Visit report: maker of guide-adjustment modules for a large packaging machine builder. Their supply contract is reopened every year, and each round takes minutes out of module assembly. They want one integrated stepper motor drive for all modules, with motor, power stage, controller and fieldbus connection in one body. Fitters should bolt it on and plug it in. Volume is 20,000 a year.

**Mounting, fixed by existing modules:** NEMA 23. Flange 57.2 mm square, four 5.2 mm holes on a 47.2 mm square, collar 38.1 ±0.025 mm and 1.6 mm high, plain shaft 6.35 +0/-0.013 mm, 21 mm long.

**Work:** 0.9 N m running up to 600 rpm at 36 V, 1.02 N m holding, 3,000 rpm lightly loaded. Stop within 2° of the commanded angle against 0.9 N m, with a reference signal once a turn. The adjusting screws are self-locking, so nothing runs back with the power off.

**Shaft loads:** 24 N radial at the middle of the shaft's projection, 100 N pull, 8.4 N push.

**Room:** drives sit side by side at 70 mm pitch. At most 130 mm behind the mounting face and 140 mm high from the flange's lower edge, connectors and anything that swings included, mating plugs and cables not. At most 1.8 kg.

**Surroundings:** 0 to 50 °C at full current, up to 65 °C with reduced current, still air. IP41 once installed.

**Connections:** 24 or 36 V DC, at most 3.5 A per drive, through their latched two-pole ST-series plug. RS-485 fieldbus looped through on M12 B-coded connectors, one plug and one socket. An M4 earth lug. Four 24 V signals and a two-channel safe stop are wired by the installer, whose cables leave forwards on some modules and rearwards on others.

**Service:** fuse and bus address must be reachable from above with the drive bolted in place.

## Design

**What the numbers ask for**

Running power is 0.9 N m × 62.8 rad/s = 57 W. The supply may give 36 V × 3.5 A = 126 W, so power is not the difficulty. Heat in still air, room and the magnetic gap are.

The 24 N load acts 10.5 mm ahead of the mounting face. The 100 N pull needs a solid stop. The 8.4 N push is small enough for a spring.

**Where the electronics go**

Two boards, 48 × 49 mm and 25 mm apart, need a housing 51 mm long. Beside the motor it makes the drive 57 + 51 = 108 mm wide, against a 70 mm pitch. On top of the motor it lifts everything above it by 51 mm, to about 175 mm. Behind the motor it fits.

The connectors then go on top, in a box that overhangs the motor's rear. On the back they would add over 30 mm to a 115.9 mm body and break the 130 mm limit. The box has a window at each end, so the installer's cables can leave either way.

**Torque without a gearbox**

A 3:1 reducer would let the motor shrink, but the motor would have to turn at 9,000 rpm for 3,000 at the shaft. With 50 rotor teeth that is 7,500 Hz in its iron. The drive is direct.

I choose three phases, which need six transistors and three leads where two full bridges need eight and four. The rotor has 50 teeth, so a full step is 360 / (6 × 50) = 1.2°. Six stator poles carry 22 turns of 0.9 mm wire each, with opposite poles in series.

At 5.8 A rms (8.2 A peak), 1.02 N m needs a flux swing per pole of 1.02 / (1.5 × 50 × 8.2 × 44) = 38 µWb. Eight teeth 0.76 mm wide, over 26 mm of rotor core, give 158 mm². The swing is 0.24 T, which steel can carry.

The rotor has two stacks, each a 1.5 mm NdFeB disc between two 6.5 mm cores offset by half a tooth. One such stack would give half the torque. Doubling the current to recover it would quadruple the copper loss.

That loss is 3 × 5.8² × 0.13 ohm × 1.3 when hot, or 17 W. It arises at standstill too, where the controller keeps full current up to 50 °C.

**Holding a 0.05 mm air gap**

The rotor is 31.0 mm and the honed stator bore 31.1 mm. Feet or outer rims on the end shields would add their own errors, so both shields centre in the bore itself on 1.8 mm spigots, turned together with their bearing seats. Spigots, seats, warmth and rotor run-out use up 0.044 mm and leave 0.006 mm. Normal-class 608s may add 0.012 mm of their own run-out, so a closer class must be specified and the sum redone.

Two 608 bearings stand 43.5 mm apart. The front one carries 24 × (1 + 15/43.5) = 32 N. Even with the shaft taken as 8 mm throughout, it bows only about 0.001 mm between them.

A pull goes through a shaft shoulder to the floor of the front seat: 100 N plus 29 N preload, against a static rating of about 1.4 kN. A wave spring behind the rear bearing gives the 29 N and holds the push. A shim picked in 0.1 mm steps keeps the preload within about 2 N. If a push exceeds it, the rotor moves 0.3 mm at most, with 1.6 mm still free to the rear shield.

Four M3 × 52 screws clamp flange, stator and rear shield. Holding 1.02 N m by friction at 26 mm radius takes about 100 N a screw at a coefficient of 0.1. The shaft is stainless 303, which does not short the magnets' flux.

**Knowing the angle**

An encoder would add parts and length. At 0.9 of 1.02 N m the rotor lags by asin(0.88) / 50 = 1.2°, inside the 2° allowed as long as full current flows, so I count steps in open loop. A small magnet on the shaft's tail passes a Hall switch once a turn, with its face 3.5 mm from the control board. Self-locking screws make a brake unnecessary.

**Getting heat out and keeping water off**

The power board stands on the finned rear cover, with a 40 × 14 mm silicone pad squeezed to 0.8 mm between the casting and the back of the board, under the transistors. The whole body has roughly 0.04 m² of surface. At 10 W/m²K, 17 W warms it by about 43 K, before iron and transistor losses and without help from the machine plate.

Foam 1.5 mm thick, squeezed to 1.0 mm, seals cover, box and lid. An O-ring seals the housing to the motor. The lid's tapped holes are blind. The shaft has only the bearing's shields.

**What 20,000 a year allows**

Flange, rear shield, housing and cover are die cast in A380, with drafted walls and 0.3 mm left on machined faces. Connector box and lid are zinc castings, left bare so that the earth screw makes contact.

Laminations come from progressive dies as clinched packs: 71 stator sheets and four rotor cores of 13. Coil insulators, index hub and grommet are moulded. Foam gaskets, pad and card window blanks are die cut. The shaft is turned and ground.

Bearings, spring, shims, magnets, wire, screws, standoffs, fuse, address switches, warning label and all connectors are bought.

**Leads that let it be opened**

The three phase leads arrive crimped into their plug. It passes through the rear shield's window, a slit grommet closes round the leads, and the plug then goes through the housing's window. The leads make a half turn round the shaft, so the electronics can be held 40 mm behind their final place while the plug is mated. Leads under the lid lie in loops, so the lid can be lifted. No lead moves in service.

**Order of building**

1. Wind the stator. Bond the cores and magnets in a toothed nest, press in the shaft, grind the teeth and press on the bearings.
2. Put stator and rotor on the front flange. Add shim, spring and rear shield, tighten the four screws and magnetise.
3. Fit grommet, index hub and housing. Build the boards on the rear cover, plug in the motor and close the rear.
4. Fit the connector box, connection board, plugs and blanks, then the lid with its connectors and warning label.

For service, four screws free the lid above the connection board, which carries the fuse and the address switches.

**Check against the brief**

- **Volume:** the tooling suits 20,000 a year; output rates are to be tested.
- **Assembly time:** not shown; bolting on and plugging in must be timed on a module.
- **NEMA 23 mounting:** met: flange 57.2 mm, holes 5.2 mm on 47.2 mm, collar 38.1 ±0.025 × 1.6 mm, shaft 6.35 +0/-0.013 × 21 mm. The housing stands 51 mm behind the flange, in line with the mounting screws, so they need a short key.
- **0.9 N m at 600 rpm:** to be tested.
- **1.02 N m holding:** to be tested at full current. Half the current at standstill would leave about half the torque, so for this and for the 2° stop the controller keeps full current there up to 50 °C. The windings then give off their 17 W between moves too, so the heat test must include a long standstill with one phase at its 8.2 A peak. The motor plug's contacts, rated 105 °C, stand in a 93 °C body and can warm by nearly 30 K at 8.2 A, so a stronger plug must be fitted before release and measured too.
- **3,000 rpm:** to be tested. The motor's own voltage reaches about 26 V peak a phase against 21 V available, so the controller must weaken the field.
- **Within 2°:** 1.2° lag at full current by calculation, to be tested. Half the current at standstill would miss it, as 0.9 N m is more than the 0.51 N m then left; the controller therefore keeps it full. A lost step shows only at the next index pulse.
- **Reference signal:** one pulse a turn; switching across the 3.5 mm is to be tested.
- **Shaft loads:** met, all three: 32 N radial and 129 N axial against 1.4 kN, 8.4 N push against 29 N preload.
- **Pitch:** met. The inlet's latch, thrown right over, reaches 32 mm from the centre line; the neighbour starts at 41 mm.
- **Length:** met, 115.9 of 130 mm.
- **Height:** met, 109 mm to the connectors and about 124 mm with the latch upright, of 140 mm.
- **Mass:** met, 1.6 of 1.8 kg.
- **Temperature:** to be tested, with little margin at 50 °C. The body then reaches 50 + 43 = 93 °C or more and burns a hand, so a yellow hot-surface sign, 12.5 mm a side, sits on the lid in front of the inlet, where a fitter looks from above. The drive must cool before it is touched. The JST plugs and headers are rated 85 °C, 8 K below that figure, so by calculation they fail: types rated higher must be fitted before release. The heat test must measure them too, between hot neighbours at 70 mm pitch. At 65 °C the same body temperature allows about 4.7 A and 0.82 N m (28 of the 43 K); the buyer must say whether that is enough.
- **IP41:** to be tested. It needs sealed inserts in both windows, which aren't in the model yet; the card blanks are for transport.
- **Supply:** about (57 + 17) / 36 = 2.1 A before other losses; to be tested. At 24 V the same work takes 3.1 of the 3.5 A, so those losses must be summed. There is no brake resistor, so the supply must absorb braking energy. Above 44 V the bridges shut off.
- **Plugs, bus, earth and cable exits:** met, with the latched ST inlet, M12 plug and socket, M4 screw and two windows. The earth path from lid to painted motor must be measured.
- **Four 24 V signals:** to be tested. The lines reach a six-pole header on the connection board, together with 24 V and ground.
- **Safe stop:** two separate channels, to be tested.
- **Service from above:** the lid lifts off upwards; fuse and address switches stand at the two sides of the connection board, beside the leads and not under them. Reach to them between the leads of the lifted lid is to be tested.

The tightest trade-off is the 0.006 mm left in the air gap before bearing run-out. It depends on closer bearings, honing, grinding and clean assembly.

design.py (build123d, millimetres) builds the pieces and their assembly, and ends with product, the parts list, where each made piece names the folder of its shop programs. Its other words: bodies: what moves as one, the first standing still; joins: how the copies of a body hold; joints: a tree, each at 0 in the pose drawn; holds_by: the pair that keeps a setting, or hand, or load; cables: drawn only; order: each copy with the way it comes from, and how far; show: about six seconds of the product at work; stands: false if it is held, hung or bolted down; mounted: what a wall, door or bench holds; in_place: wound, tied or threaded where it sits; yearly: how many are made in a year; spec: the ratings, loads, sizes and flows of such a product; drives: what moves each axis; tools: tool points with their payload; tolerances: datums, sizes and fits that matter, by piece. Part 1 of 2:

FILE: design.py
"""Integrated three-phase stepper drive with a 57 mm flange: motor, power stage, controller and fieldbus connectors in one body."""
import math
from functools import cache

from build123d import *


# Motor pieces are built along z, which runs from the mounting face to the rear; their y is up.
STOCK, CAST_R = 0.3, 0.6  # left on cast faces that are machined; inside corners of castings
TAP_DRILL, CLEAR_M3 = {3: 2.5, 4: 3.3}, 3.4
GASKET_T, GASKET_GAP, GASKET_W = 1.5, 1.0, 3.0  # closed-cell foam: free, squeezed, width
PAD_T, PAD_GAP = 1.0, 0.8  # the heat pad and the inlet's rubber gasket: free, squeezed

# Front flange, NEMA 23
FLANGE, FLANGE_T, FLANGE_R, FLANGE_EDGE_R = 57.2, 5.0, 5.0, 0.9
AXIS_Z = FLANGE / 2
MOUNT_PITCH, MOUNT_D, MOUNT_MOUTH = 47.2, 5.2, 6.3
COLLAR_D, COLLAR_H = 38.1, 1.6
RELIEF_IN, RELIEF_OUT, RELIEF_DEEP = 39.8, 47.2, 0.4
OPENING_D = 14.6
POCKET_L, POCKET_W, POCKET_DEEP, POCKET_AT = 7.4, 3.8, 1.5, 13.0
SEAT_MOUTH, SEAT_RIM, SEAT_FLOOR, SEAT_STEP, SEAT_NOTCH = 6.2, 5.9, 2.5, 0.35, 3.0
LEAD_IN = 0.4

# The motor's outline: eight lobes round the screw places, reliefs round the mounting screws
TIE_NEAR, TIE_FAR, LOBE_R, RELIEF_R = 15.0, 24.7, 3.6, 5.0
TIES = [(-TIE_NEAR, TIE_FAR), (-TIE_FAR, -TIE_NEAR), (TIE_NEAR, -TIE_FAR), (TIE_FAR, TIE_NEAR)]
SPARE_TIES = [(-x, y) for x, y in TIES]
TIE_HOLE, TIE_L, TIE_HEAD, TIE_SUNK = 3.3, 52.0, 5.5, 0.3
STATOR_Y, MOTOR_L = 10.0, 56.0

# Inside of the two end shields
CAVITY_D, FRONT_FLOOR, REAR_FLOOR = 50.2, 2.8, 7.9
HUB_D, SPIGOT_D, SPIGOT_H = 32.6, 31.09, 1.8
BEARING_BORE, BEARING_D, BEARING_W = 8.0, 22.0, 7.0  # 608-2Z
BEARING_SEAT, FRONT_BEARING_Y, REAR_BEARING_Y = 22.0, 1.0, 44.5
# A pull on the shaft goes to the front seat's floor. A push above the spring's 29 N moves the rotor by END_PLAY, until the shim lands on a step of the rear seat.
SHIM_T, SHIM_IN, SHIM_OUT, END_PLAY = 1.5, 16.0, 21.85, 0.3  # DIN 988, picked from 1.0 to 2.0 to suit the measured motor
SPRING_ROOM, SPRING_PRESS, SPRING_T, SPRING_IN, SPRING_OUT, SPRING_POCKET = 1.5, 0.9, 0.25, 15.6, 20.0, 20.4
PILOT_D, PILOT_H, PILOT_PLAY, REAR_OPENING = 26.0, 2.0, 0.04, 15.0
FIX_R, FIX_RIB_W, FIX_RIB_H = 20.5, 6.0, 1.9  # the four screws of the electronics housing
KEY_D, KEY_H, KEY_PLAY, KEY_SLOT = 3.0, 1.8, 0.2, 4.2  # the peg that clocks the housing on the motor
LEAD_WINDOW, LEAD_CORNER, SHIELD_WINDOW_R, HOUSING_WINDOW_R = (11.4, 6.0), 1.5, 20.2, 18.9  # under the shaft; the motor plug passes on its leads
WINDOW_DRAFT, GROMMET_R, GROMMET_NOSE, GROMMET_BORE, GROMMET_SLIT = 5.7, 19.6, (10.0, 4.4), (7.6, 2.2), 1.0
PHASE_WIRE, SUPPLY_WIRE, BUS_WIRE, LINK_WIRE, COIL_WIRE = 1.6, 1.9, 1.1, 0.9, 0.96  # over the insulation
TIE_THREAD, TIE_DRILLED = 7.7, 8.6

# Laminations leave their dies as packs: half-sheared pegs press into the pits of the next sheet, and a pierced sheet ends each pack
SHEET_T, PEG_D, PEG_H = 0.5, 1.6, 0.25

# Stator: six poles of eight teeth
STATOR_SHEETS, STATOR_PEG_R = 71, 26.4
STATOR_L = SHEET_T * STATOR_SHEETS
SHIELD_Y = STATOR_Y + STATOR_L
SHIELD_L = MOTOR_L - SHIELD_Y
ROTOR_D, AIR_GAP = 31.0, 0.05
BORE_D = ROTOR_D + 2 * AIR_GAP
POLES, FIRST_POLE, POLE_W, SHOE_R, YOKE_R, SLOT_CORNER, MOUTH_W = 6, 30, 8.0, 17.4, 24.6, 1.4, 2.1
POLE_TEETH, POLE_TOOTH_PITCH, TOOTH_GAP, TOOTH_DEEP = 8, 7.05, 1.15, 0.85
LINER_L, LINER_PLAY, LINER_ROOT, LINER_DRAFT, LINER_MOUTH = 17.5, 0.05, 1.2, 0.55, 2.6
CHEEK_T, CHEEK_LAP, GUARD_H, COIL_BUILD, COIL_SPAN, COIL_PLAY = 0.8, 0.2, 4.5, 4.4, 56, 0.05
FED_POLES = (210, 270, 330)

# Rotor: two stacks, each a magnet between two toothed cores
ROTOR_TEETH, CORE_SHEETS, ROTOR_Y, ROTOR_PEG_R = 50, 13, 12.3, 10.0
CORE_L = CORE_SHEETS * SHEET_T
MAGNET_D, MAGNET_BORE, MAGNET_T, SPACER_T = 28.0, 10.2, 1.5, 0.5
CORE_BORE, CORE_TIGHT = 10.0, 0.04  # the cores are pressed on a straight knurl
STACK_L = 2 * CORE_L + MAGNET_T
STACKS = [ROTOR_Y, ROTOR_Y + STACK_L + SPACER_T]

# Shaft
SHAFT_D, SHAFT_OUT, SHAFT_CHAMFER = 6.35, 21.0, 0.4
JOURNAL_D, SHOULDER_D, TAIL_D = 8.005, 11.5, 7.8  # 608 seats, k5
TAIL_Y, STUB_Y, SHAFT_END = 52.0, 67.5, 73.5
STUB_D, STUB_FLAT, STUB_PLAY, CENTRE_D = 6.0, 2.5, 0.15, 2.0
INDEX_D, INDEX_T, INDEX_BOSS, INDEX_R, INDEX_MAGNET = 17.6, 3.0, 9.4, 6.0, (3.0, 2.0)

BODY_L, HOUSING_H, HOUSING_L, HOUSING_WALL, HOUSING_FRONT = 115.9, 58.5, 51.0, 3.4, 4.0
HOUSING_R, HOUSING_DRAFT, HOUSING_CORE_DRAFT = 3.6, 0.7, 1.4
HOUSING_MID = HOUSING_H / 2 - AXIS_Z
HOUSING_TOP = HOUSING_H - AXIS_Z
COVER_SCREWS = (FLANGE - 2 * HOUSING_R, HOUSING_H - 2 * HOUSING_R)
POST_R, FOOT_R = 4.0, 2.3  # corner posts round the cover's and the lid's screws, and the feet that stop on them
POST_THREAD, POST_DRILLED = 8.0, 9.5
O_RING, O_RING_CORD, O_GROOVE_W, O_GROOVE_DEEP = 48.0, 1.5, 2.2, 1.15
HATCH_W, HATCH_L, HATCH_Y = 34.0, 27.0, 82.0  # cable way from the housing into the box
BOX_SEAL_W, BOX_SEAL_L, BOX_SEAL_Y = 47.6, 47.8, 81.5
STUD_D, STUD_H = 5.6, 1.6  # tapped studs that locate the box
STUDS = [(side * x, y) for x, y in ((17.0, 64.0), (15.0, 99.0)) for side in (-1, 1)]  # the front pair stands clear of the link header's solder tails
COVER_Y = MOTOR_L + HOUSING_L + GASKET_GAP
COVER_T, FIN_T, FIN_PITCH, FINS, FIN_L = 3.8, 2.4, 6.5, 7, 38.0
COVER_BOSS_D, COVER_BOSS_H = 6.4, 2.8
PAD_W, PAD_H, PAD_UP = 40.0, 14.0, 3.5  # heat pad under the transistors
LIP_L, LIP_T, LIP_H, LIP_PLAY = 16.0, 1.8, 2.0, 0.25

# Power and control boards
BOARD_T, BOARD_W, BOARD_H, BOARD_NOTCH, BOARD_HOLE = 1.6, 48.0, 49.0, 5.4, 3.2
BOARD_HOLES = (40.0, 34.0)
BOARD_THREAD, BOARD_DRILLED = 5.4, 6.4
STANDOFF_L, STANDOFF_AF, STANDOFF_MALE = 25.0, 5.0, 6.0
POWER_Y = COVER_Y - COVER_BOSS_H  # the boards' undersides; their parts face the motor
CONTROL_Y = POWER_Y - BOARD_T - STANDOFF_L
MOTOR_HEADER, SUPPLY_HEADER, LINK_HEADER, STACK_HEADER = (-9.6, 19.0), (1.9, 19.0), (5.9, 17.5), (0.0, -20.5)
LEAD_NOTCH_W, LEAD_NOTCH_H = 10.8, 8.6  # the motor plug goes straight through it
STACK_COLUMNS, STACK_PITCH, STACK_SOCKET_H = 9, 2.0, 4.5

# Connector box
BOX_W, BOX_L, BOX_R, BOX_TOP, BOX_Y = 56.0, 72.0, 3.0, 86.2, 79.4
BOX_H = BOX_TOP - HOUSING_H
BOX_DRAFT, BOX_CORE_DRAFT, BOX_EDGE_R = 0.6, 1.1, 1.2
BOX_WALL, BOX_END_WALL, BOX_FLOOR, BOX_SCREW_SEAT = 3.3, 4.2, 3.4, 4.3
WINDOW_W, WINDOW_SILL, WINDOW_R = 42.4, 3.4, 2.4  # the same window at the rear
CARD_W, CARD_T, CARD_IN, CARD_DOWN, CARD_PLAY = 44.0, 1.5, 2.05, 1.0, 0.3
LID_SCREWS = (BOX_W - 2 * BOX_R, BOX_L - 2 * BOX_R)

# Connection board
WIRING_W, WIRING_L, WIRING_Z = 47.6, 61.0, 67.0
WIRING_HOLES = (40.0, 49.0)
WIRING_SLOT, WIRING_SLOT_AT = (22.4, 13.0), (5.7, -3.0)
IN_HEADER, OUT_HEADER, WIRING_LINK, STOP_HEADER = (-10.0, 11.0), (0.8, 23.2), (5.0, -15.5), (8.7, -26.5)
BUS_HEADERS = [(-10.9, 26.5), (10.9, 26.5)]
SIGNAL_HEADER, FUSE_AT, SWITCH_AT = (20.2, -13.4), (-19.0, 0.8), (20.2, 0.6)  # beside the leads, not under them
FUSE, SWITCH, SWITCH_POLES, SWITCH_PITCH = (5.0, 9.7, 3.8), (5.0, 11.0, 2.5), 8, 1.27

# Lid: its skirt seats on the box, and hides the gasket
LID_W, LID_L, LID_H, LID_R, LID_EDGE_R, LID_T, LID_STEP = 56.6, 73.0, 5.0, 3.0, 0.6, 3.2, 2.0
LID_SKIRT, LID_GASKET_PLAY = 1.0, 0.2
LID_Z = BOX_TOP + GASKET_GAP
LID_TOP = LID_Z + LID_H
EARTH_AT, EARTH_BOSS_D, EARTH_BOSS_H, WASHER_T = (21.3, 57.0), 8.8, 0.6, 0.8
EARTH_THREAD, EARTH_DRILLED, INLET_THREAD, INLET_DRILLED, HOLE_FLOOR = 6.3, 7.4, 4.3, 5.1, 1.8  # all blind, so that no water passes
BUS_AT = [(-12.3, 96.0), (12.3, 96.0)]
LABEL_AT, LABEL_SIDE, LABEL_T = (0.0, 51.5), 12.5, 0.3  # hot-surface sign, between the lid's front edge and the inlet
PG9, PG9_PITCH, PG9_FLAT, PG9_HOLE, PG9_OUT, NUT_AF, NUT_T, NUT_TURN = 15.2, 1.41, 6.9, 15.4, 5.6, 18.0, 2.8, 9
M12_PLUG_H, M12_CAP_H, M12_SOCKET_H, M12_NOSE_H = 15.6, 1.2, 12.0, 13.0  # M12 x 1, B-coded, IEC 61076-2-101
M12_FLANGE_D, M12_FLANGE_T, M12_TAIL, M12_PINS, M12_O_RING = 21.0, 2.6, 1.5, 2.5, 16.0

# Power inlet and its latch
INLET_AT, INLET_SCREWS = (-7.6, 67.0), 24.0
INLET_W, INLET_L, INLET_H, INLET_FLANGE_L, INLET_FLANGE_T, INLET_EAR_R = 16.0, 13.0, 11.6, 19.0, 1.7, 3.8
INLET_HOLE, INLET_TAIL, INLET_PINS = (13.0, 9.6), 6.0, 6.0
PIVOT_D, PIVOT_Z, PIVOT_OUT = 3.8, 99.4, 2.8
LATCH_T, LATCH_EYE_R, LATCH_IN, LATCH_OUT = 0.8, 3.5, 6.7, 8.5
LATCH_BACK, LATCH_FROM, LATCH_TO, HOOK_W, HOOK_DOWN, LATCH_SWING = 8.4, 7.0, 17.8, 5.6, 3.2, 145
HOOK_X = LATCH_TO - HOOK_W / 2
LATCH_TILT = math.degrees(math.asin((PIVOT_Z - LID_TOP - HOOK_W / 2) / math.hypot(HOOK_X, HOOK_DOWN)) - math.atan2(HOOK_DOWN, HOOK_X))

# Leads: bend radii, and the loops under the lid
PHASE_BEND, SUPPLY_BEND, BUS_BEND, BRIDGE_BEND = 5.2, 6.0, 4.4, 3.0
SUPPLY_LOOP_Y, BUS_LOOP_X, BUS_LOOP_Z, BUS_LAY = 56.5, (2.2, 22.4), 80.8, 0.8

# Wire-to-board connectors: columns, rows, pitch, header width, header height, mated height
VH2, MICRO_FIT3, PHD18 = (2, 1, 3.96, 8.4, 9.5, 16.0), (3, 1, 3.0, 5.6, 9.9, 17.6), (9, 2, 2.0, 5.4, 6.5, 8.8)
PH4, PH5, PH6 = (4, 1, 2.0, 4.6, 6.0, 8.0), (5, 1, 2.0, 4.6, 6.0, 8.0), (6, 1, 2.0, 4.6, 6.0, 8.0)
SHROUD, HEADER_FLOOR, VH_HOLE, CONTACT_GRIP, SIDE_PINS = 0.6, 1.6, 1.7, 0.03, 1.0  # a side-entry header's pins stand behind its body

DOWN, UP = (Align.CENTER, Align.CENTER, Align.MAX), (Align.CENTER, Align.CENTER, Align.MIN)


def level(z):
    return Plane.XY.offset(z)


def polar(r, degrees):
    return r * math.cos(math.radians(degrees)), r * math.sin(math.radians(degrees))


def corners(pitches):
    return [(sx * pitches[0] / 2, sy * pitches[1] / 2) for sx, sy in ((1, 1), (-1, 1), (-1, -1), (1, -1))]


def slope(length, degrees):
    return length * math.tan(math.radians(degrees))


def half_section(*points):
    """A profile of (radius, z) points, to be revolved about z."""
    with BuildSketch(Plane.XZ) as profile:
        Polygon(*points, align=None)
    return profile.sketch


def tapped_section(top, thread, drilled, way=-1, size=3):
    """A blind tapped hole from the face at z = top, with the drill's point."""
    core = TAP_DRILL[size] / 2
    return half_section((0, top), (size / 2, top), (size / 2, top + way * thread), (core, top + way * thread), (core, top + way * drilled), (0, top + way * (drilled + slope(core, 20))))


def turned(profile):
    with BuildPart() as tool:
        revolve(profile, Axis.Z)
    return tool.part


def motor_outline(inset=0.0):
    far, near = TIE_FAR + LOBE_R - inset, TIE_NEAR + LOBE_R - inset
    with BuildSketch() as outline:
        RectangleRounded(2 * far, 2 * near, LOBE_R - inset)
        RectangleRounded(2 * near, 2 * far, LOBE_R - inset)
        fillet([v for v in outline.vertices() if abs(abs(v.X) - abs(v.Y)) < 0.01], RELIEF_R + inset)
    return outline.sketch


def room_outline(width, length, screws, post_r, blend):
    """A rectangle that gives way to a round post at each corner screw."""
    with BuildSketch() as outline:
        Rectangle(width, length)
        for x, y in corners(screws):
            with Locations((x + math.copysign(post_r, x), y + math.copysign(post_r, y))):
                RectangleRounded(4 * post_r, 4 * post_r, post_r, mode=Mode.SUBTRACT)
        offset(amount=-blend)
        offset(amount=blend)
    return outline.sketch


def drafted(sketch, height, angle):
    """The sketch raised by height along z, its walls leaning in by angle."""
    pieces = []
    for face in sketch.faces():
        with BuildPart() as prism:
            extrude(face, abs(height), dir=(0, 0, height))
            walls = [f for f in prism.faces() if f.bounding_box().size.Z > abs(height) / 2]
            draft(walls, Plane((0, 0, face.center().Z), z_dir=(0, 0, height)), angle)
        pieces += prism.solids()
    return pieces


def edges_at(part, z):
    """The edges that lie in the level z."""
    return [e for e in part.edges() if abs(e.bounding_box().min.Z - z) < 0.01 and e.bounding_box().size.Z < 0.01]


def rounded_room(mouth, deep, angle):
    """The room that a core leaves: drafted from its mouth, with a round edge at its floor."""
    with BuildPart() as room:
        add(drafted(mouth, deep, angle))
        fillet(edges_at(room, mouth.center().Z + deep), CAST_R)
    return room.part


def ring_edges(part, z, radius):
    return [e for e in part.edges().filter_by(GeomType.CIRCLE) if abs(e.arc_center.Z - z) < 0.01 and abs(e.radius - radius) < 0.7]


# ---------------------------------------------------------------- motor


@cache
def front_flange_casting():
    rim, nose = STATOR_Y + STOCK, STATOR_Y + SPIGOT_H + STOCK
    seat_deep = SEAT_STEP + (SEAT_RIM - SEAT_FLOOR) / 2
    with BuildPart() as casting:
        with BuildSketch(level(FLANGE_T)):
            RectangleRounded(FLANGE, FLANGE, FLANGE_R)
        extrude(amount=-FLANGE_T - STOCK, taper=1.5)
        fillet(casting.edges().group_by(Axis.Z)[0], FLANGE_EDGE_R)
        add(drafted(level(FLANGE_T) * motor_outline(0.3), rim - FLANGE_T, 1.5))
        with BuildSketch(level(-STOCK)):
            Circle(COLLAR_D / 2 + STOCK + 0.1)
        extrude(amount=STOCK - COLLAR_H, taper=4)
        # room for the coil ends, and the bearing hub
        with BuildSketch(level(rim)):
            Circle(CAVITY_D / 2)
        extrude(amount=FRONT_FLOOR - rim, taper=3.5, mode=Mode.SUBTRACT)
        with BuildSketch(level(FRONT_FLOOR)):
            Circle(HUB_D / 2)
        extrude(amount=nose - FRONT_FLOOR, taper=3)
        fillet(edges_at(casting, FRONT_FLOOR), 0.8)
        with BuildSketch(level(nose)):
            Circle(BEARING_SEAT / 2 - 0.25)
        extrude(amount=FRONT_BEARING_Y + STOCK - nose, taper=3, mode=Mode.SUBTRACT)
        fillet(edges_at(casting, FRONT_BEARING_Y + STOCK), CAST_R)
        with BuildSketch(level(-COLLAR_H)):
            Circle(OPENING_D / 2)
        extrude(amount=FLANGE_T, taper=5, mode=Mode.SUBTRACT)
        # relief round the collar, and the collar's four pockets
        revolve(half_section((RELIEF_IN / 2 - 0.1, -STOCK), (RELIEF_OUT / 2 + 0.1, -STOCK), (RELIEF_OUT / 2 - 0.15, RELIEF_DEEP), (RELIEF_IN / 2 + 0.15, RELIEF_DEEP)),
                Axis.Z, mode=Mode.SUBTRACT)
        fillet(edges_at(casting, RELIEF_DEEP), CAST_R)
        with BuildSketch(level(-COLLAR_H)):
            with PolarLocations(POCKET_AT, 4):
                SlotOverall(POCKET_L, POCKET_W)
        extrude(amount=POCKET_DEEP, taper=12, mode=Mode.SUBTRACT)
        # eight countersunk seats, each open to the edge; the four spare ones are blind
        with Locations(*TIES, *SPARE_TIES):
            add(turned(half_section((0, -STOCK), (SEAT_MOUTH / 2 + 0.1, -STOCK), (SEAT_RIM / 2, SEAT_STEP), (SEAT_FLOOR / 2, seat_deep), (0, seat_deep))), mode=Mode.SUBTRACT)
        with BuildSketch(level(-STOCK)):
            with PolarLocations(FLANGE / 2 - 1, 4):
                with Locations((0, TIE_NEAR), (0, -TIE_NEAR)):
                    Rectangle(2 * SEAT_NOTCH, SEAT_NOTCH)
        extrude(amount=STOCK + SEAT_STEP - 0.05, taper=12, mode=Mode.SUBTRACT)
        # the lobes are cored from behind
        with BuildSketch(level(rim)):
            with Locations(*TIES, *SPARE_TIES):
                Circle(1.5)
        extrude(amount=seat_deep + 1.5 - rim, taper=2, mode=Mode.SUBTRACT)
    return casting.part


def make_front_flange():
    far, nose = FLANGE, STATOR_Y + SPIGOT_H
    with BuildPart() as flange:
        add(front_flange_casting())
        # mounting face and centring collar
        revolve(half_section((far, 0), (COLLAR_D / 2, 0), (COLLAR_D / 2, LEAD_IN - COLLAR_H), (COLLAR_D / 2 - LEAD_IN - 1, -COLLAR_H - 1), (far, -COLLAR_H - 1)),
                Axis.Z, mode=Mode.SUBTRACT)
        # stator face, spigot for the stator's bore and bearing seat
        revolve(half_section((far, STATOR_Y), (SPIGOT_D / 2, STATOR_Y), (SPIGOT_D / 2, nose - 0.3), (SPIGOT_D / 2 - 0.3, nose), (BEARING_SEAT / 2 + LEAD_IN, nose),
                             (BEARING_SEAT / 2, nose - LEAD_IN), (BEARING_SEAT / 2, FRONT_BEARING_Y), (0, FRONT_BEARING_Y), (0, nose + 1), (far, nose + 1)),
                Axis.Z, mode=Mode.SUBTRACT)
        with Locations(Plane.YX):
            with Locations(*corners((MOUNT_PITCH, MOUNT_PITCH))):
                CounterSinkHole(MOUNT_D / 2, MOUNT_MOUTH / 2, FLANGE_T + 1, 90)
        with Locations(*TIES):
            Cylinder(TIE_HOLE / 2, STATOR_Y, align=UP, mode=Mode.SUBTRACT)
    return flange.part


FIXINGS = [polar(FIX_R, a) for a in (45, 135, 225, 315)]
SHIM_Y = REAR_BEARING_Y + BEARING_W
SHIM_STOP, SPRING_SEAT = (SHIM_Y + SHIM_T + room - SHIELD_Y for room in (END_PLAY, SPRING_ROOM))


def lead_window(r):
    with BuildSketch() as window:
        with Locations((0, -r)):
            RectangleRounded(*LEAD_WINDOW, LEAD_CORNER)
    return window.sketch


@cache
def rear_shield_casting():
    back, nose = SHIELD_L + STOCK, -SPIGOT_H - STOCK
    with BuildPart() as casting:
        add(drafted(level(-STOCK) * motor_outline(0.1), back + STOCK, 1.5))
        with BuildSketch(level(back)):
            Circle(PILOT_D / 2 + STOCK + 0.1)
        extrude(amount=PILOT_H - STOCK, taper=4)
        with BuildSketch(level(-STOCK)):
            Circle(CAVITY_D / 2)
        extrude(amount=REAR_FLOOR + STOCK, taper=3.5, mode=Mode.SUBTRACT)
        with BuildSketch(level(REAR_FLOOR)):
            Circle(HUB_D / 2)
        extrude(amount=nose - REAR_FLOOR, taper=2.8)
        fillet(edges_at(casting, REAR_FLOOR), 0.8)
        # four ribs take the housing's screws
        with BuildSketch(level(REAR_FLOOR)):
            with PolarLocations(FIX_R, 4, 45):
                Rectangle(CAVITY_D / 2 - HUB_D / 2 + 2, FIX_RIB_W)
        extrude(amount=-FIX_RIB_H, taper=6)
        with BuildSketch(level(nose)):
            Circle(BEARING_SEAT / 2 - 0.25)
        extrude(amount=SHIM_STOP - STOCK - nose, taper=3, mode=Mode.SUBTRACT)
        with BuildSketch(level(SHIM_STOP - STOCK)):
            Circle(SPRING_POCKET / 2 - STOCK)
        extrude(amount=SPRING_SEAT - SHIM_STOP, taper=9, mode=Mode.SUBTRACT)
        fillet(edges_at(casting, SPRING_SEAT - STOCK), CAST_R)
        with BuildSketch(level(SHIELD_L + PILOT_H)):
            Circle(REAR_OPENING / 2 + 0.3)
        extrude(amount=-SHIELD_L / 2, taper=4.5, mode=Mode.SUBTRACT)
        # window for the phase leads, slot for the housing's peg
        extrude(level(REAR_FLOOR) * lead_window(SHIELD_WINDOW_R), back - REAR_FLOOR, taper=-WINDOW_DRAFT, mode=Mode.SUBTRACT)
        with BuildSketch(level(back)):
            with Locations((0, FIX_R)):
                SlotOverall(KEY_SLOT, KEY_D + KEY_PLAY + 2 * slope(STOCK, WINDOW_DRAFT), rotation=90)
        extrude(amount=REAR_FLOOR - back, taper=WINDOW_DRAFT, mode=Mode.SUBTRACT)
        with BuildSketch(level(-STOCK)):
            with Locations(*SPARE_TIES):
                Circle(1.7)
        extrude(amount=TIE_DRILLED, taper=3, mode=Mode.SUBTRACT)
    return casting.part


def make_rear_shield():
    far, pilot, end = FLANGE, (PILOT_D - PILOT_PLAY) / 2, SHIELD_L + PILOT_H
    with BuildPart() as shield:
        add(rear_shield_casting())
        revolve(half_section((far, 0), (SPIGOT_D / 2, 0), (SPIGOT_D / 2, 0.3 - SPIGOT_H), (SPIGOT_D / 2 - 0.3, -SPIGOT_H), (BEARING_SEAT / 2 + LEAD_IN, -SPIGOT_H),
                             (BEARING_SEAT / 2, LEAD_IN - SPIGOT_H), (BEARING_SEAT / 2, SHIM_STOP), (SPRING_POCKET / 2, SHIM_STOP), (SPRING_POCKET / 2, SPRING_SEAT),
                             (0, SPRING_SEAT), (0, -SPIGOT_H - 1), (far, -SPIGOT_H - 1)),
                Axis.Z, mode=Mode.SUBTRACT)
        revolve(half_section((far, SHIELD_L), (pilot, SHIELD_L), (pilot, end - LEAD_IN), (pilot - LEAD_IN - 1, end + 1), (far, end + 1)), Axis.Z, mode=Mode.SUBTRACT)
        with Locations(*TIES):
            add(turned(tapped_section(0, TIE_THREAD, TIE_DRILLED, 1)), mode=Mode.SUBTRACT)
        with Locations(*FIXINGS):
            Cylinder(1.5, SHIELD_L, align=UP, mode=Mode.SUBTRACT)
    return shield.part


def grommet_opening():
    with BuildPart() as opening:
        with BuildSketch(level(HOUSING_FRONT)):
            with Locations((0, -GROMMET_R)):
                RectangleRounded(*GROMMET_BORE, 1)
        extrude(amount=REAR_FLOOR - SHIELD_L - HOUSING_FRONT, taper=-4)
    return opening.part


def make_lead_grommet():
    """z = 0 is the rear shield's back. It is slit to go round the plugged leads; its wedge sits in the shield's window, and the housing shuts it in."""
    foot = REAR_FLOOR - SHIELD_L
    with BuildPart() as grommet:
        extrude(level(foot) * lead_window(SHIELD_WINDOW_R), -foot, taper=-WINDOW_DRAFT)
        with BuildSketch():
            with Locations((0, -GROMMET_R)):
                RectangleRounded(*GROMMET_NOSE, LEAD_CORNER)
        extrude(amount=HOUSING_FRONT, taper=2)
        add(grommet_opening(), mode=Mode.SUBTRACT)
        with Locations((0, GROMMET_NOSE[1] / 2 - GROMMET_R)):
            Box(GROMMET_SLIT, GROMMET_NOSE[1], 2 * HOUSING_FRONT, mode=Mode.SUBTRACT)
    return grommet.part


def slot_outline(inset=0.0):
    """The six winding slots, their walls moved in by inset."""
    with BuildSketch() as slots:
        Circle(YOKE_R - inset)
        Circle(SHOE_R + inset, mode=Mode.SUBTRACT)
        with PolarLocations(YOKE_R - 3, POLES, FIRST_POLE):
            Rectangle(YOKE_R / 2, POLE_W + 2 * inset, mode=Mode.SUBTRACT)
        fillet(slots.vertices(), SLOT_CORNER - inset)
    return slots.sketch


def tooth_gaps():
    angles = [FIRST_POLE + pole * 360 / POLES + (k + 1 - POLE_TEETH / 2) * POLE_TOOTH_PITCH for pole in range(POLES) for k in range(POLE_TEETH - 1)]
    with BuildSketch() as gaps:
        with Locations(*[Location(polar(BORE_D / 2, a), a) for a in angles]):
            SlotOverall(2 * TOOTH_DEEP, TOOTH_GAP)
    return gaps.sketch


def stator_outline():
    with BuildSketch() as sheet:
        add(motor_outline())
        Circle(BORE_D / 2, mode=Mode.SUBTRACT)
        add(slot_outline(), mode=Mode.SUBTRACT)
        with PolarLocations(SHOE_R - 1, POLES, FIRST_POLE + 180 / POLES):
            Rectangle(4, MOUTH_W, mode=Mode.SUBTRACT)
        add(tooth_gaps(), mode=Mode.SUBTRACT)
        with Locations(*TIES):
            Circle(TIE_HOLE / 2, mode=Mode.SUBTRACT)
    return sheet.sketch


STATOR_PEGS, ROTOR_PEGS = ([polar(r, a) for a in (45, 135, 225, 315)] for r in (STATOR_PEG_R, ROTOR_PEG_R))


def pegged_sheet(outline, pegs):
    with BuildPart() as sheet:
        extrude(outline, SHEET_T)
        with Locations(*pegs):
            Cylinder(PEG_D / 2, PEG_H, align=UP, mode=Mode.SUBTRACT)
            with Locations((0, 0, SHEET_T)):
                Cylinder(PEG_D / 2, PEG_H, align=UP)
    return sheet.part


def pierced_sheet(outline, pegs):
    with BuildPart() as sheet:
        extrude(outline, SHEET_T)
        with Locations(*pegs):
            Hole(PEG_D / 2)
    return sheet.part


def make_stator_lamination():
    return pegged_sheet(stator_outline(), STATOR_PEGS)


def make_stator_end_lamination():
    return pierced_sheet(stator_outline(), STATOR_PEGS)


def make_coil_insulator():
    """z = 0 lies on the stack; the liners reach down into the slots, the guards stand round the coil ends."""
    inner, outer, top = SHOE_R - CHEEK_LAP, YOKE_R + CHEEK_LAP, CHEEK_T + GUARD_H
    with BuildPart() as insulator:
        revolve(half_section((inner + 0.05, 0), (outer - 0.05, 0), (outer, CHEEK_T), (outer - 0.3, top), (YOKE_R - LINER_ROOT + 0.2, top), (YOKE_R - LINER_ROOT + 0.1, CHEEK_T),
                             (SHOE_R + LINER_ROOT - 0.1, CHEEK_T), (SHOE_R + LINER_ROOT - 0.2, top), (inner + 0.3, top), (inner, CHEEK_T)), Axis.Z)
        add(drafted(slot_outline(LINER_PLAY), -LINER_L, LINER_DRAFT))
        add(drafted(level(CHEEK_T) * slot_outline(LINER_ROOT), -CHEEK_T - LINER_L, -LINER_DRAFT), mode=Mode.SUBTRACT)
        # a way for the winding needle into each slot
        with BuildSketch(level(CHEEK_T)) as ways:
            with PolarLocations(SHOE_R + 0.5, POLES, FIRST_POLE + 180 / POLES):
                Rectangle(3, LINER_MOUTH)
        extrude(ways.sketch, GUARD_H, taper=-1, mode=Mode.SUBTRACT)
        extrude(ways.sketch, -CHEEK_T - LINER_L, taper=-LINER_DRAFT, mode=Mode.SUBTRACT)
    return insulator.part


def make_coil():
    """22 turns of 0.9 wire in five layers round the pole that lies along x."""
    width, length = POLE_W + 2 * LINER_ROOT, STATOR_L + 2 * CHEEK_T
    with BuildPart() as coil:
        with BuildSketch(Plane.YZ):
            with Locations((0, STATOR_L / 2)):
                RectangleRounded(width + 2 * COIL_BUILD, length + 2 * COIL_BUILD, COIL_BUILD)
                Rectangle(width, length, mode=Mode.SUBTRACT)
        extrude(amount=YOKE_R)
        with BuildSketch(level(-STATOR_Y)):
            Circle(YOKE_R - LINER_ROOT - COIL_PLAY)
            Circle(SHOE_R + LINER_ROOT + COIL_PLAY, mode=Mode.SUBTRACT)
            Polygon((0, 0), polar(2 * YOKE_R, -COIL_SPAN / 2), polar(2 * YOKE_R, COIL_SPAN / 2), align=None, mode=Mode.INTERSECT)
        extrude(amount=MOTOR_L, mode=Mode.INTERSECT)
    return coil.part


def d_bore(diameter, flat):
    with BuildSketch() as bore:
        Circle(diameter / 2)
        with Locations((0, flat + diameter / 2)):
            Rectangle(diameter, diameter, mode=Mode.SUBTRACT)
    return bore.sketch


def rotor_outline(diameter=ROTOR_D):
    with BuildSketch() as sheet:
        Circle(diameter / 2)
        with PolarLocations(ROTOR_D / 2, ROTOR_TEETH):
            SlotOverall(2 * TOOTH_DEEP, TOOTH_GAP, mode=Mode.SUBTRACT)
        Circle(CORE_BORE / 2, mode=Mode.SUBTRACT)
    return sheet.sketch


def make_rotor_lamination():
    return pegged_sheet(rotor_outline(), ROTOR_PEGS)


def make_rotor_end_lamination():
    return pierced_sheet(rotor_outline(), ROTOR_PEGS)


def make_rotor_magnet():
    with BuildPart() as magnet:
        Cylinder(MAGNET_D / 2, MAGNET_T, align=UP)
        Hole(MAGNET_BORE / 2)
    return magnet.part


def make_stack_spacer():
    with BuildPart() as spacer:
        Cylinder(MAGNET_D / 2, SPACER_T, align=UP)
        Hole(MAGNET_BORE / 2)
    return spacer.part


def shaft_steps():
    """Diameter and end of each step, from the tip to the tail."""
    return [(SHAFT_D, FRONT_BEARING_Y + 0.3), (JOURNAL_D, FRONT_BEARING_Y + BEARING_W), (SHOULDER_D, ROTOR_Y), (CORE_BORE + CORE_TIGHT, REAR_BEARING_Y),
            (JOURNAL_D, TAIL_Y), (TAIL_D, STUB_Y), (STUB_D - STUB_PLAY, SHAFT_END)]


def make_shaft():
    with BuildPart() as shaft:
        start = -SHAFT_OUT
        for diameter, end in shaft_steps():
            with Locations((0, 0, start)):
                Cylinder(diameter / 2, end - start, align=UP)
            start = end
        chamfer(ring_edges(shaft, -SHAFT_OUT, SHAFT_D / 2), SHAFT_CHAMFER)
        for z in (FRONT_BEARING_Y + 0.3, REAR_BEARING_Y, STUB_Y, SHAFT_END):
            chamfer(max((e for e in shaft.edges().filter_by(GeomType.CIRCLE) if abs(e.arc_center.Z - z) < 0.01), key=lambda e: e.radius), 0.3)
        # the flat that keys the index hub, and the centre hole
        with Locations((0, STUB_FLAT - STUB_PLAY / 2, STUB_Y)):
            Box(STUB_D, 2, SHAFT_END - STUB_Y, align=(Align.CENTER, Align.MIN, Align.MIN), mode=Mode.SUBTRACT)
        revolve(half_section((0, SHAFT_END), (CENTRE_D / 2, SHAFT_END), (0, SHAFT_END - slope(CENTRE_D / 2, 60))), Axis.Z, mode=Mode.SUBTRACT)
    return shaft.part


def make_bearing_inner():
    with BuildPart() as ring:
        bore, face, land = BEARING_BORE / 2, 5.5, 6.25
        revolve(half_section((bore + 0.3, 0), (face, 0), (face, 0.9), (land, 0.9), (land, BEARING_W - 0.9), (face, BEARING_W - 0.9), (face, BEARING_W),
                             (bore + 0.3, BEARING_W), (bore, BEARING_W - 0.3), (bore, 0.3)), Axis.Z)
    return ring.part


def make_bearing_outer():
    """The outer ring with its balls and both shields."""
    with BuildPart() as ring:
        rim, face, lip, land = BEARING_D / 2, 9.6, 5.7, 6.3
        near = [(land, 0.8), (lip, 0.8), (lip, 0.4), (face, 0.4), (face, 0), (rim - 0.3, 0), (rim, 0.3)]
        revolve(half_section(*near, *[(r, BEARING_W - z) for r, z in near[::-1]]), Axis.Z)
    return ring.part


def make_bearing_shim():
    with BuildPart() as shim:
        Cylinder(SHIM_OUT / 2, SHIM_T, align=UP)
        Hole(SHIM_IN / 2)
    return shim.part


def make_wave_spring():
    """Three waves, drawn at their free height: 33 N/mm, so 29 N and 1000 MPa as fitted, 39 N and 1330 MPa with the shim on its stop."""
    swing = (SPRING_ROOM + SPRING_PRESS - SPRING_T) / 2
    rims = [Edge.make_spline([Vector(*polar(d / 2, a), swing * (1 + math.cos(math.radians(3 * a)))) for a in range(0, 360, 15)], periodic=True, parameters=list(range(25)))
            for d in (SPRING_IN, SPRING_OUT)]
    with BuildPart() as spring:
        add(Solid.extrude(Face.make_surface_from_curves(*rims), (0, 0, SPRING_T)))
    return spring.part


def make_index_hub():
    length = SHAFT_END - STUB_Y
    with BuildPart() as hub:
        with BuildSketch(level(length - INDEX_T)):
            Circle(INDEX_BOSS / 2)
        extrude(amount=INDEX_T - length, taper=1)
        with BuildSketch(level(length - INDEX_T)):
            Circle(INDEX_D / 2)
        extrude(amount=INDEX_T, taper=1)
        fillet(ring_edges(hub, length - INDEX_T, INDEX_BOSS / 2), CAST_R)
        extrude(d_bore(STUB_D, STUB_FLAT), length, mode=Mode.SUBTRACT)
        # one pocket takes the magnet, the others keep the wall even
        with Locations((0, 0, length)):
            with PolarLocations(INDEX_R, 1, 90):
                Cylinder((INDEX_MAGNET[0] + STUB_PLAY) / 2, INDEX_MAGNET[1], align=DOWN, mode=Mode.SUBTRACT)
            with PolarLocations(INDEX_R, 5, 150, 300):
                Cylinder(INDEX_MAGNET[0] / 2 - 0.3, INDEX_T / 2, align=DOWN, mode=Mode.SUBTRACT)
    return hub.part


def make_index_magnet():
    with BuildPart() as magnet:
        Cylinder(INDEX_MAGNET[0] / 2, INDEX_MAGNET[1], align=UP)
        chamfer(magnet.edges().filter_by(GeomType.CIRCLE), 0.15)
    return magnet.part


# ---------------------------------------------------------------- electronics housing


def housing_top(rise=0.0):
    """The housing's top as a sketch plane: x across, y in the shaft's direction, from the middle of the box seal."""
    return Plane((0, HOUSING_TOP + rise, BOX_SEAL_Y - MOTOR_L), x_dir=(1, 0, 0), z_dir=(0, 1, 0))


def frame_outline(width, length, band):
    with BuildSketch() as frame:
        RectangleRounded(width, length, band + 2)
        RectangleRounded(width - 2 * band, length - 2 * band, 2, mode=Mode.SUBTRACT)
    return frame.sketch


def housing_room():
    rim = HOUSING_L + STOCK
    mouth = room_outline(FLANGE - 2 * HOUSING_WALL, HOUSING_H - 2 * HOUSING_WALL, COVER_SCREWS, POST_R, 2)
    return rounded_room(Pos(0, HOUSING_MID, rim) * mouth, HOUSING_FRONT - rim, HOUSING_CORE_DRAFT)


@cache
def housing_casting():
    rim = HOUSING_L + STOCK
    lean = slope(rim, HOUSING_DRAFT)
    with BuildPart() as casting:
        # sides and bottom are drafted; the top, which carries the box, is level
        with BuildSketch(level(0)):
            with Locations((0, HOUSING_MID + lean / 2)):
                RectangleRounded(FLANGE - 2 * lean, HOUSING_H - lean, HOUSING_R - lean)
        with BuildSketch(level(rim)):
            with Locations((0, HOUSING_MID)):
                RectangleRounded(FLANGE, HOUSING_H, HOUSING_R)
        loft(ruled=True)
        add(housing_room(), mode=Mode.SUBTRACT)
        # front wall: peg, lead window, pilot bore, screw holes and O-ring groove
        with BuildSketch():
            with Locations((0, FIX_R)):
                Circle(KEY_D / 2)
        extrude(amount=-KEY_H, taper=8)
        extrude(level(HOUSING_FRONT) * lead_window(HOUSING_WINDOW_R), -HOUSING_FRONT, taper=-5.5, mode=Mode.SUBTRACT)
        with BuildSketch():
            Circle(PILOT_D / 2 - 0.25)
            with Locations(*FIXINGS):
                Circle(CLEAR_M3 / 2 + 0.3)
        extrude(amount=HOUSING_FRONT, taper=5.5, mode=Mode.SUBTRACT)
        middle = (O_RING + O_RING_CORD) / 2 + 0.2
        revolve(half_section((middle - O_GROOVE_W / 2 - 0.1, 0), (middle + O_GROOVE_W / 2 + 0.1, 0), (middle + O_GROOVE_W / 2 - 0.1, O_GROOVE_DEEP),
                             (middle - O_GROOVE_W / 2 + 0.1, O_GROOVE_DEEP)), Axis.Z, mode=Mode.SUBTRACT)
        # top: gasket groove, cable hatch and four studs
        extrude(housing_top() * frame_outline(BOX_SEAL_W + 1, BOX_SEAL_L + 1, GASKET_W + 1), -GASKET_GAP, mode=Mode.SUBTRACT)
        with BuildSketch(housing_top()):
            with Locations((0, BOX_SEAL_Y - HATCH_Y)):
                RectangleRounded(HATCH_W, HATCH_L, 4)
        extrude(amount=-2 * HOUSING_WALL, taper=5, mode=Mode.SUBTRACT)
        with BuildSketch(housing_top()):
            with Locations(*[(x, BOX_SEAL_Y - y) for x, y in STUDS]):
                Circle(STUD_D / 2)
        extrude(amount=STUD_H, taper=5)
    return casting.part


def make_electronics_housing():
    with BuildPart() as housing:
        add(housing_casting())
        split(bisect_by=level(HOUSING_L), keep=Keep.BOTTOM)
        Cylinder(PILOT_D / 2, HOUSING_FRONT, align=UP, mode=Mode.SUBTRACT)
        with Locations(*[(x, y + HOUSING_MID) for x, y in corners(COVER_SCREWS)]):
            add(turned(tapped_section(HOUSING_L, POST_THREAD, POST_DRILLED)), mode=Mode.SUBTRACT)
        with Locations(housing_top(STUD_H)):
            with Locations(*[(x, BOX_SEAL_Y - y) for x, y in STUDS]):
                Cylinder(1.5, STUD_H + 2 * HOUSING_WALL, align=DOWN, mode=Mode.SUBTRACT)
    return housing.part


@cache
def cover_casting():
    """z = 0 is the gasket face; the boards stand on +z, the cooling fins on -z."""
    deep = BODY_L - COVER_Y
    with BuildPart() as casting:
        with BuildSketch():
            RectangleRounded(FLANGE, HOUSING_H - 0.4, HOUSING_R)
        extrude(amount=-COVER_T, taper=3)
        fillet(casting.edges().group_by(Axis.Z)[0], 0.6)
        with BuildSketch(level(-COVER_T)):
            with GridLocations(FIN_PITCH, 0, FINS, 1):
                SlotOverall(FIN_L, FIN_T, rotation=90)
        extrude(amount=COVER_T - deep, taper=4)
        with BuildSketch(level(-COVER_T)):
            with Locations(*corners(BOARD_HOLES)):
                Circle(COVER_BOSS_D / 2)
        extrude(amount=COVER_T - deep, taper=4)
        fillet([e for w in casting.faces().filter_by(Plane.XY).sort_by(SortBy.AREA)[-2].inner_wires() for e in w.edges()], CAST_R)
        with BuildSketch():
            with Locations(*corners(BOARD_HOLES)):
                Circle(COVER_BOSS_D / 2)
        extrude(amount=COVER_BOSS_H + STOCK, taper=4)
        with BuildSketch():
            with Locations((0, PAD_UP)):
                RectangleRounded(PAD_W + 1, PAD_H + 1, 2)
        extrude(amount=COVER_BOSS_H - PAD_GAP + STOCK, taper=5)
        fillet([e for w in casting.faces().filter_by(Plane.XY).sort_by(SortBy.AREA)[-1].inner_wires() for e in w.edges()], CAST_R)
        # feet stop on the housing's posts; four lips centre the cover
        with BuildSketch():
            with Locations(*corners(COVER_SCREWS)):
                Circle(FOOT_R + 0.1)
        extrude(amount=GASKET_GAP, taper=7)
        with BuildSketch():
            with GridLocations(FLANGE - 2 * (HOUSING_WALL + LIP_PLAY) - LIP_T, 0, 2, 1):
                SlotOverall(LIP_L, LIP_T, rotation=90)
            with GridLocations(0, HOUSING_H - 2 * (HOUSING_WALL + LIP_PLAY) - LIP_T, 1, 2):
                SlotOverall(LIP_L, LIP_T)
        extrude(amount=LIP_H, taper=5)
    return casting.part


def make_rear_cover():
    with BuildPart() as cover:
        add(cover_casting())
        split(bisect_by=level(COVER_BOSS_H), keep=Keep.BOTTOM)
        with Locations((0, PAD_UP, COVER_BOSS_H - PAD_GAP)):
            Box(PAD_W + 2, PAD_H + 2, 1, align=UP, mode=Mode.SUBTRACT)
        with Locations(*corners(BOARD_HOLES)):
            add(turned(tapped_section(COVER_BOSS_H, BOARD_THREAD, BOARD_DRILLED)), mode=Mode.SUBTRACT)
        with Locations(*corners(COVER_SCREWS)):
            Hole(CLEAR_M3 / 2)
    return cover.part


def rim_gasket_outline(outside, inside, screws):
    """A band along a rim that passes inside the corner screws."""
    with BuildSketch() as band:
        add(room_outline(*outside, screws, FOOT_R + 0.2, 0.5))
        add(room_outline(*inside, screws, FOOT_R + 0.2 + GASKET_W, 0.5), mode=Mode.SUBTRACT)
    return band.sketch


def make_cover_gasket():
    with BuildPart() as gasket:
        outside = (FLANGE - 0.4, HOUSING_H - 0.4)
        extrude(rim_gasket_outline(outside, [size - 2 * GASKET_W for size in outside], COVER_SCREWS), GASKET_T)
    return gasket.part


def make_box_gasket():
    with BuildPart() as gasket:
        extrude(frame_outline(BOX_SEAL_W, BOX_SEAL_L, GASKET_W), GASKET_T)
    return gasket.part


LID_REBATE, LID_HOLLOW = (LID_W - 2 * LID_SKIRT, LID_L - 2 * LID_SKIRT), (BOX_W - 2 * GASKET_W, BOX_L - 2 * GASKET_W)


def make_lid_gasket():
    with BuildPart() as gasket:
        extrude(rim_gasket_outline([size - 2 * LID_GASKET_PLAY for size in LID_REBATE], LID_HOLLOW, LID_SCREWS), GASKET_T)
    return gasket.part


def make_thermal_pad():
    with BuildPart() as pad:
        with BuildSketch():
            RectangleRounded(PAD_W, PAD_H, 1.5)
        extrude(amount=PAD_T)
    return pad.part


def power_board_outline():
    return room_outline(BOARD_W, BOARD_H, COVER_SCREWS, BOARD_NOTCH, 1)


def control_board_outline():
    with BuildSketch() as outline:
        add(power_board_outline())
        with Locations((MOTOR_HEADER[0], BOARD_H / 2)):
            RectangleRounded(LEAD_NOTCH_W, 2 * LEAD_NOTCH_H, 1, mode=Mode.SUBTRACT)
    return outline.sketch


def connection_board_outline():
    with BuildSketch() as outline:
        add(room_outline(WIRING_W, WIRING_L, LID_SCREWS, POST_R + 1.1, 1))
        with Locations(WIRING_SLOT_AT):
            RectangleRounded(*WIRING_SLOT, 1.5, mode=Mode.SUBTRACT)
    return outline.sketch


def bare_board(outline, holes, *headers):
    """headers: kind and place of each power header, whose pins need large holes."""
    with BuildPart() as board:
        extrude(outline, BOARD_T)
        with Locations(*corners(holes)):
            Hole(BOARD_HOLE / 2)
        for kind, at in headers:
            with Locations(at):
                with Locations(*contacts(kind)):
                    Hole(VH_HOLE / 2)
    return board.part


def make_power_board():
    return bare_board(power_board_outline(), BOARD_HOLES, (VH2, SUPPLY_HEADER))


def make_control_board():
    return bare_board(control_board_outline(), BOARD_HOLES)


def make_connection_board():
    return bare_board(connection_board_outline(), WIRING_HOLES, *[(VH2, (x, y + SIDE_PINS)) for x, y in (IN_HEADER, OUT_HEADER)])


# ---------------------------------------------------------------- connector box and lid

BOX_STUDS = [(x, y - BOX_Y) for x, y in STUDS]


def box_room():
    mouth = room_outline(BOX_W - 2 * BOX_WALL, BOX_L - 2 * BOX_END_WALL, LID_SCREWS, POST_R - 0.4, 1.2)
    return rounded_room(level(BOX_H) * mouth, BOX_FLOOR - BOX_H, BOX_CORE_DRAFT)


def window_outline():
    lean = slope(BOX_H - WINDOW_SILL, BOX_DRAFT)
    with BuildSketch() as window:
        Polygon((lean - WINDOW_W / 2, WINDOW_SILL), (WINDOW_W / 2 - lean, WINDOW_SILL), (WINDOW_W / 2, BOX_H), (-WINDOW_W / 2, BOX_H), align=None)
        fillet(window.vertices().group_by(Axis.Y)[0], WINDOW_R)
    return window.sketch

@cache
def box_casting():
    """z = 0 lies on the housing."""
    boss_top, groove = WIRING_Z - HOUSING_H, WINDOW_SILL - CARD_DOWN
    with BuildPart() as casting:
        with BuildSketch(level(BOX_H)):
            RectangleRounded(BOX_W, BOX_L, BOX_R)
        extrude(amount=-BOX_H, taper=BOX_DRAFT)
        fillet(casting.edges().group_by(Axis.Z)[0], BOX_EDGE_R)
        add(box_room(), mode=Mode.SUBTRACT)
        # a window in each end, with a groove for a blank or a cable entry
        extrude(Plane.XZ * window_outline(), BOX_L, both=True, mode=Mode.SUBTRACT)
        with BuildSketch(level(groove)):
            with GridLocations(0, BOX_L - 2 * CARD_IN, 1, 2):
                Rectangle(CARD_W + CARD_PLAY, CARD_T + CARD_PLAY)
        extrude(amount=BOX_H - groove, taper=-0.55, mode=Mode.SUBTRACT)
        # floor: board bosses, sockets for the housing's studs, cable hatch
        with BuildSketch(level(BOX_FLOOR)):
            with Locations(*corners((WIRING_HOLES[0] + 3, WIRING_HOLES[1]))):
                SlotCenterToCenter(3, COVER_BOSS_D)
        extrude(amount=boss_top - BOX_FLOOR, taper=2.5)
        with BuildSketch(level(BOX_FLOOR)):
            with Locations(*BOX_STUDS):
                Circle(STUD_D / 2 + 1.7)
        extrude(amount=BOX_SCREW_SEAT - BOX_FLOOR, taper=5)
        with BuildSketch():
            with Locations(*BOX_STUDS):
                Circle(STUD_D / 2 + 0.2)
        extrude(amount=STUD_H + 0.2, taper=5, mode=Mode.SUBTRACT)
        with BuildSketch():
            with Locations(*BOX_STUDS):
                Circle(CLEAR_M3 / 2 + 0.25)
            with Locations((0, HATCH_Y - BOX_Y)):
                RectangleRounded(HATCH_W, HATCH_L - 1, 4)
        extrude(amount=BOX_SCREW_SEAT, taper=3.3, mode=Mode.SUBTRACT)
    return casting.part


def make_connector_box():
    with BuildPart() as box:
        add(box_casting())
        with Locations(*corners(LID_SCREWS)):
            add(turned(tapped_section(BOX_H, POST_THREAD, POST_DRILLED)), mode=Mode.SUBTRACT)
        with Locations(*corners(WIRING_HOLES)):
            add(turned(tapped_section(WIRING_Z - HOUSING_H, BOARD_THREAD, BOARD_DRILLED)), mode=Mode.SUBTRACT)
    return box.part


CARD_H = BOX_H - WINDOW_SILL + CARD_DOWN


def make_window_blank():
    with BuildPart() as blank:
        with BuildSketch():
            RectangleRounded(CARD_W, CARD_H, 0.5)
        extrude(amount=CARD_T)
    return blank.part


def on_lid(at):
    return at[0], at[1] - BOX_Y


INLET_HOLES = [(INLET_AT[0] + side * INLET_SCREWS / 2, INLET_AT[1]) for side in (-1, 1)]


@cache
def lid_casting():
    """z = 0 is the gasket face."""
    ceiling, step = LID_H - LID_T, LID_H - LID_STEP
    with BuildPart() as casting:
        with BuildSketch(level(-GASKET_GAP)):
            RectangleRounded(LID_W, LID_L, LID_R)
        extrude(amount=LID_H + GASKET_GAP, taper=1.3)
        fillet(casting.edges().group_by(Axis.Z)[-1], LID_EDGE_R)
        # corner steps sink the screw heads
        with BuildSketch(level(step)):
            with Locations(*corners((LID_SCREWS[0] + 6, LID_SCREWS[1] + 6))):
                RectangleRounded(12.2, 12.2, 3.1)
        extrude(amount=LID_STEP, taper=-4, mode=Mode.SUBTRACT)
        with BuildSketch(level(LID_H)):
            with Locations(on_lid(EARTH_AT)):
                Circle(EARTH_BOSS_D / 2)
        extrude(amount=EARTH_BOSS_H, taper=35)
        # underside: a rebate for the gasket, and a hollow with bosses and two lips
        add(drafted(level(-GASKET_GAP) * room_outline(*LID_REBATE, LID_SCREWS, FOOT_R, 0.5), GASKET_GAP, 6), mode=Mode.SUBTRACT)
        add(rounded_room(room_outline(*LID_HOLLOW, LID_SCREWS, FOOT_R + 0.2 + GASKET_W, 1), ceiling, 4), mode=Mode.SUBTRACT)
        with BuildSketch(level(ceiling)):
            with Locations(*map(on_lid, INLET_HOLES)):
                Circle(3.2)
        extrude(amount=LID_T - INLET_DRILLED - HOLE_FLOOR, taper=4)
        with BuildSketch(level(ceiling)):
            with Locations(on_lid(EARTH_AT)):
                Circle(4.2)
        extrude(amount=0.3 - ceiling, taper=4)
        with BuildSketch(level(0.3)):
            with Locations(on_lid(EARTH_AT)):
                Circle(3.2)
        extrude(amount=LID_H + EARTH_BOSS_H - EARTH_DRILLED - HOLE_FLOOR - 0.3, taper=4)
        with BuildSketch(level(LID_H + EARTH_BOSS_H)):
            with Locations(on_lid(EARTH_AT)):
                Circle(1.5)
        extrude(amount=-EARTH_DRILLED, taper=2.5, mode=Mode.SUBTRACT)
        with BuildSketch(level(ceiling)):
            with GridLocations(BOX_W - 2 * (BOX_WALL + LIP_PLAY) - LIP_T, 0, 2, 1):
                SlotOverall(LIP_L, LIP_T + 0.3, rotation=90)
        extrude(amount=-ceiling - LIP_H, taper=2.5)
        # openings for the inlet and the bus connectors, whose flats keep them from turning
        with BuildSketch(level(ceiling)):
            with Locations(on_lid(INLET_AT)):
                RectangleRounded(*INLET_HOLE, 1.5)
            with Locations(*map(on_lid, BUS_AT)):
                add(d_bore(PG9_HOLE, PG9_FLAT + 0.15))
        extrude(amount=LID_T, taper=-3.7, mode=Mode.SUBTRACT)
    return casting.part


def make_lid():
    with BuildPart() as lid:
        add(lid_casting())
        with Locations(*corners(LID_SCREWS)):
            Hole(CLEAR_M3 / 2)
        with Locations(*map(on_lid, INLET_HOLES)):
            add(turned(tapped_section(LID_H, INLET_THREAD, INLET_DRILLED)), mode=Mode.SUBTRACT)
        with Locations(on_lid(EARTH_AT)):
            add(turned(tapped_section(LID_H + EARTH_BOSS_H, EARTH_THREAD, EARTH_DRILLED, size=4)), mode=Mode.SUBTRACT)
    return lid.part


# ---------------------------------------------------------------- bought parts


def inlet_outline(grow=0.0):
    ear = [(INLET_SCREWS / 2 + x, y) for x, y in (polar(INLET_EAR_R + grow, a) for a in (-40, 40))]
    side = [(INLET_W / 2 + grow / 2, -INLET_FLANGE_L / 2 - grow), *ear, (INLET_W / 2 + grow / 2, INLET_FLANGE_L / 2 + grow)]
    with BuildSketch() as plate:
        Polygon(*side, *[(-x, -y) for x, y in side], align=None)
        with GridLocations(INLET_SCREWS, 0, 2, 1):
            Circle(INLET_EAR_R + grow)
            Circle(CLEAR_M3 / 2, mode=Mode.SUBTRACT)
    return plate.sketch


def make_power_inlet():
    """z = 0 is the underside of its flange."""
    with BuildPart() as inlet:
        extrude(inlet_outline(), INLET_FLANGE_T)
        with BuildSketch():
            RectangleRounded(INLET_W, INLET_L, 0.6)
        extrude(amount=INLET_H)
        with BuildSketch(level(INLET_H)):
            RectangleRounded(INLET_W - 3, INLET_L - 3.4, 2)
        extrude(amount=INLET_FLANGE_T - INLET_H, mode=Mode.SUBTRACT)
        with BuildSketch():
            RectangleRounded(INLET_HOLE[0] - 0.4, INLET_HOLE[1] - 0.4, 1.5)
        extrude(amount=2 - INLET_TAIL)
        with Locations((0, 0, -INLET_TAIL)):
            with GridLocations(INLET_PINS, 0, 2, 1):
                Box(0.8, 4.0, INLET_TAIL + INLET_H - 2.5, align=UP)
        with Locations((0, 0, PIVOT_Z - LID_TOP - PAD_GAP)):
            with Locations((0, INLET_L / 2 + PIVOT_OUT / 2, 0), (0, -INLET_L / 2 - PIVOT_OUT / 2, 0)):
                Cylinder(PIVOT_D / 2, PIVOT_OUT, rotation=(90, 0, 0))
    return inlet.part


def make_inlet_gasket():
    with BuildPart() as gasket:
        extrude(inlet_outline(0.8), PAD_T)
        with BuildSketch():
            RectangleRounded(*INLET_HOLE, 1.5)
        extrude(amount=PAD_T, mode=Mode.SUBTRACT)
    return gasket.part


def strip(points):
    """The section of the latch's sheet along a line of (along, out) points."""
    with BuildSketch() as section:
        Polygon(*points, *[(a, b + LATCH_T) for a, b in points[::-1]], align=None)
    return section.sketch
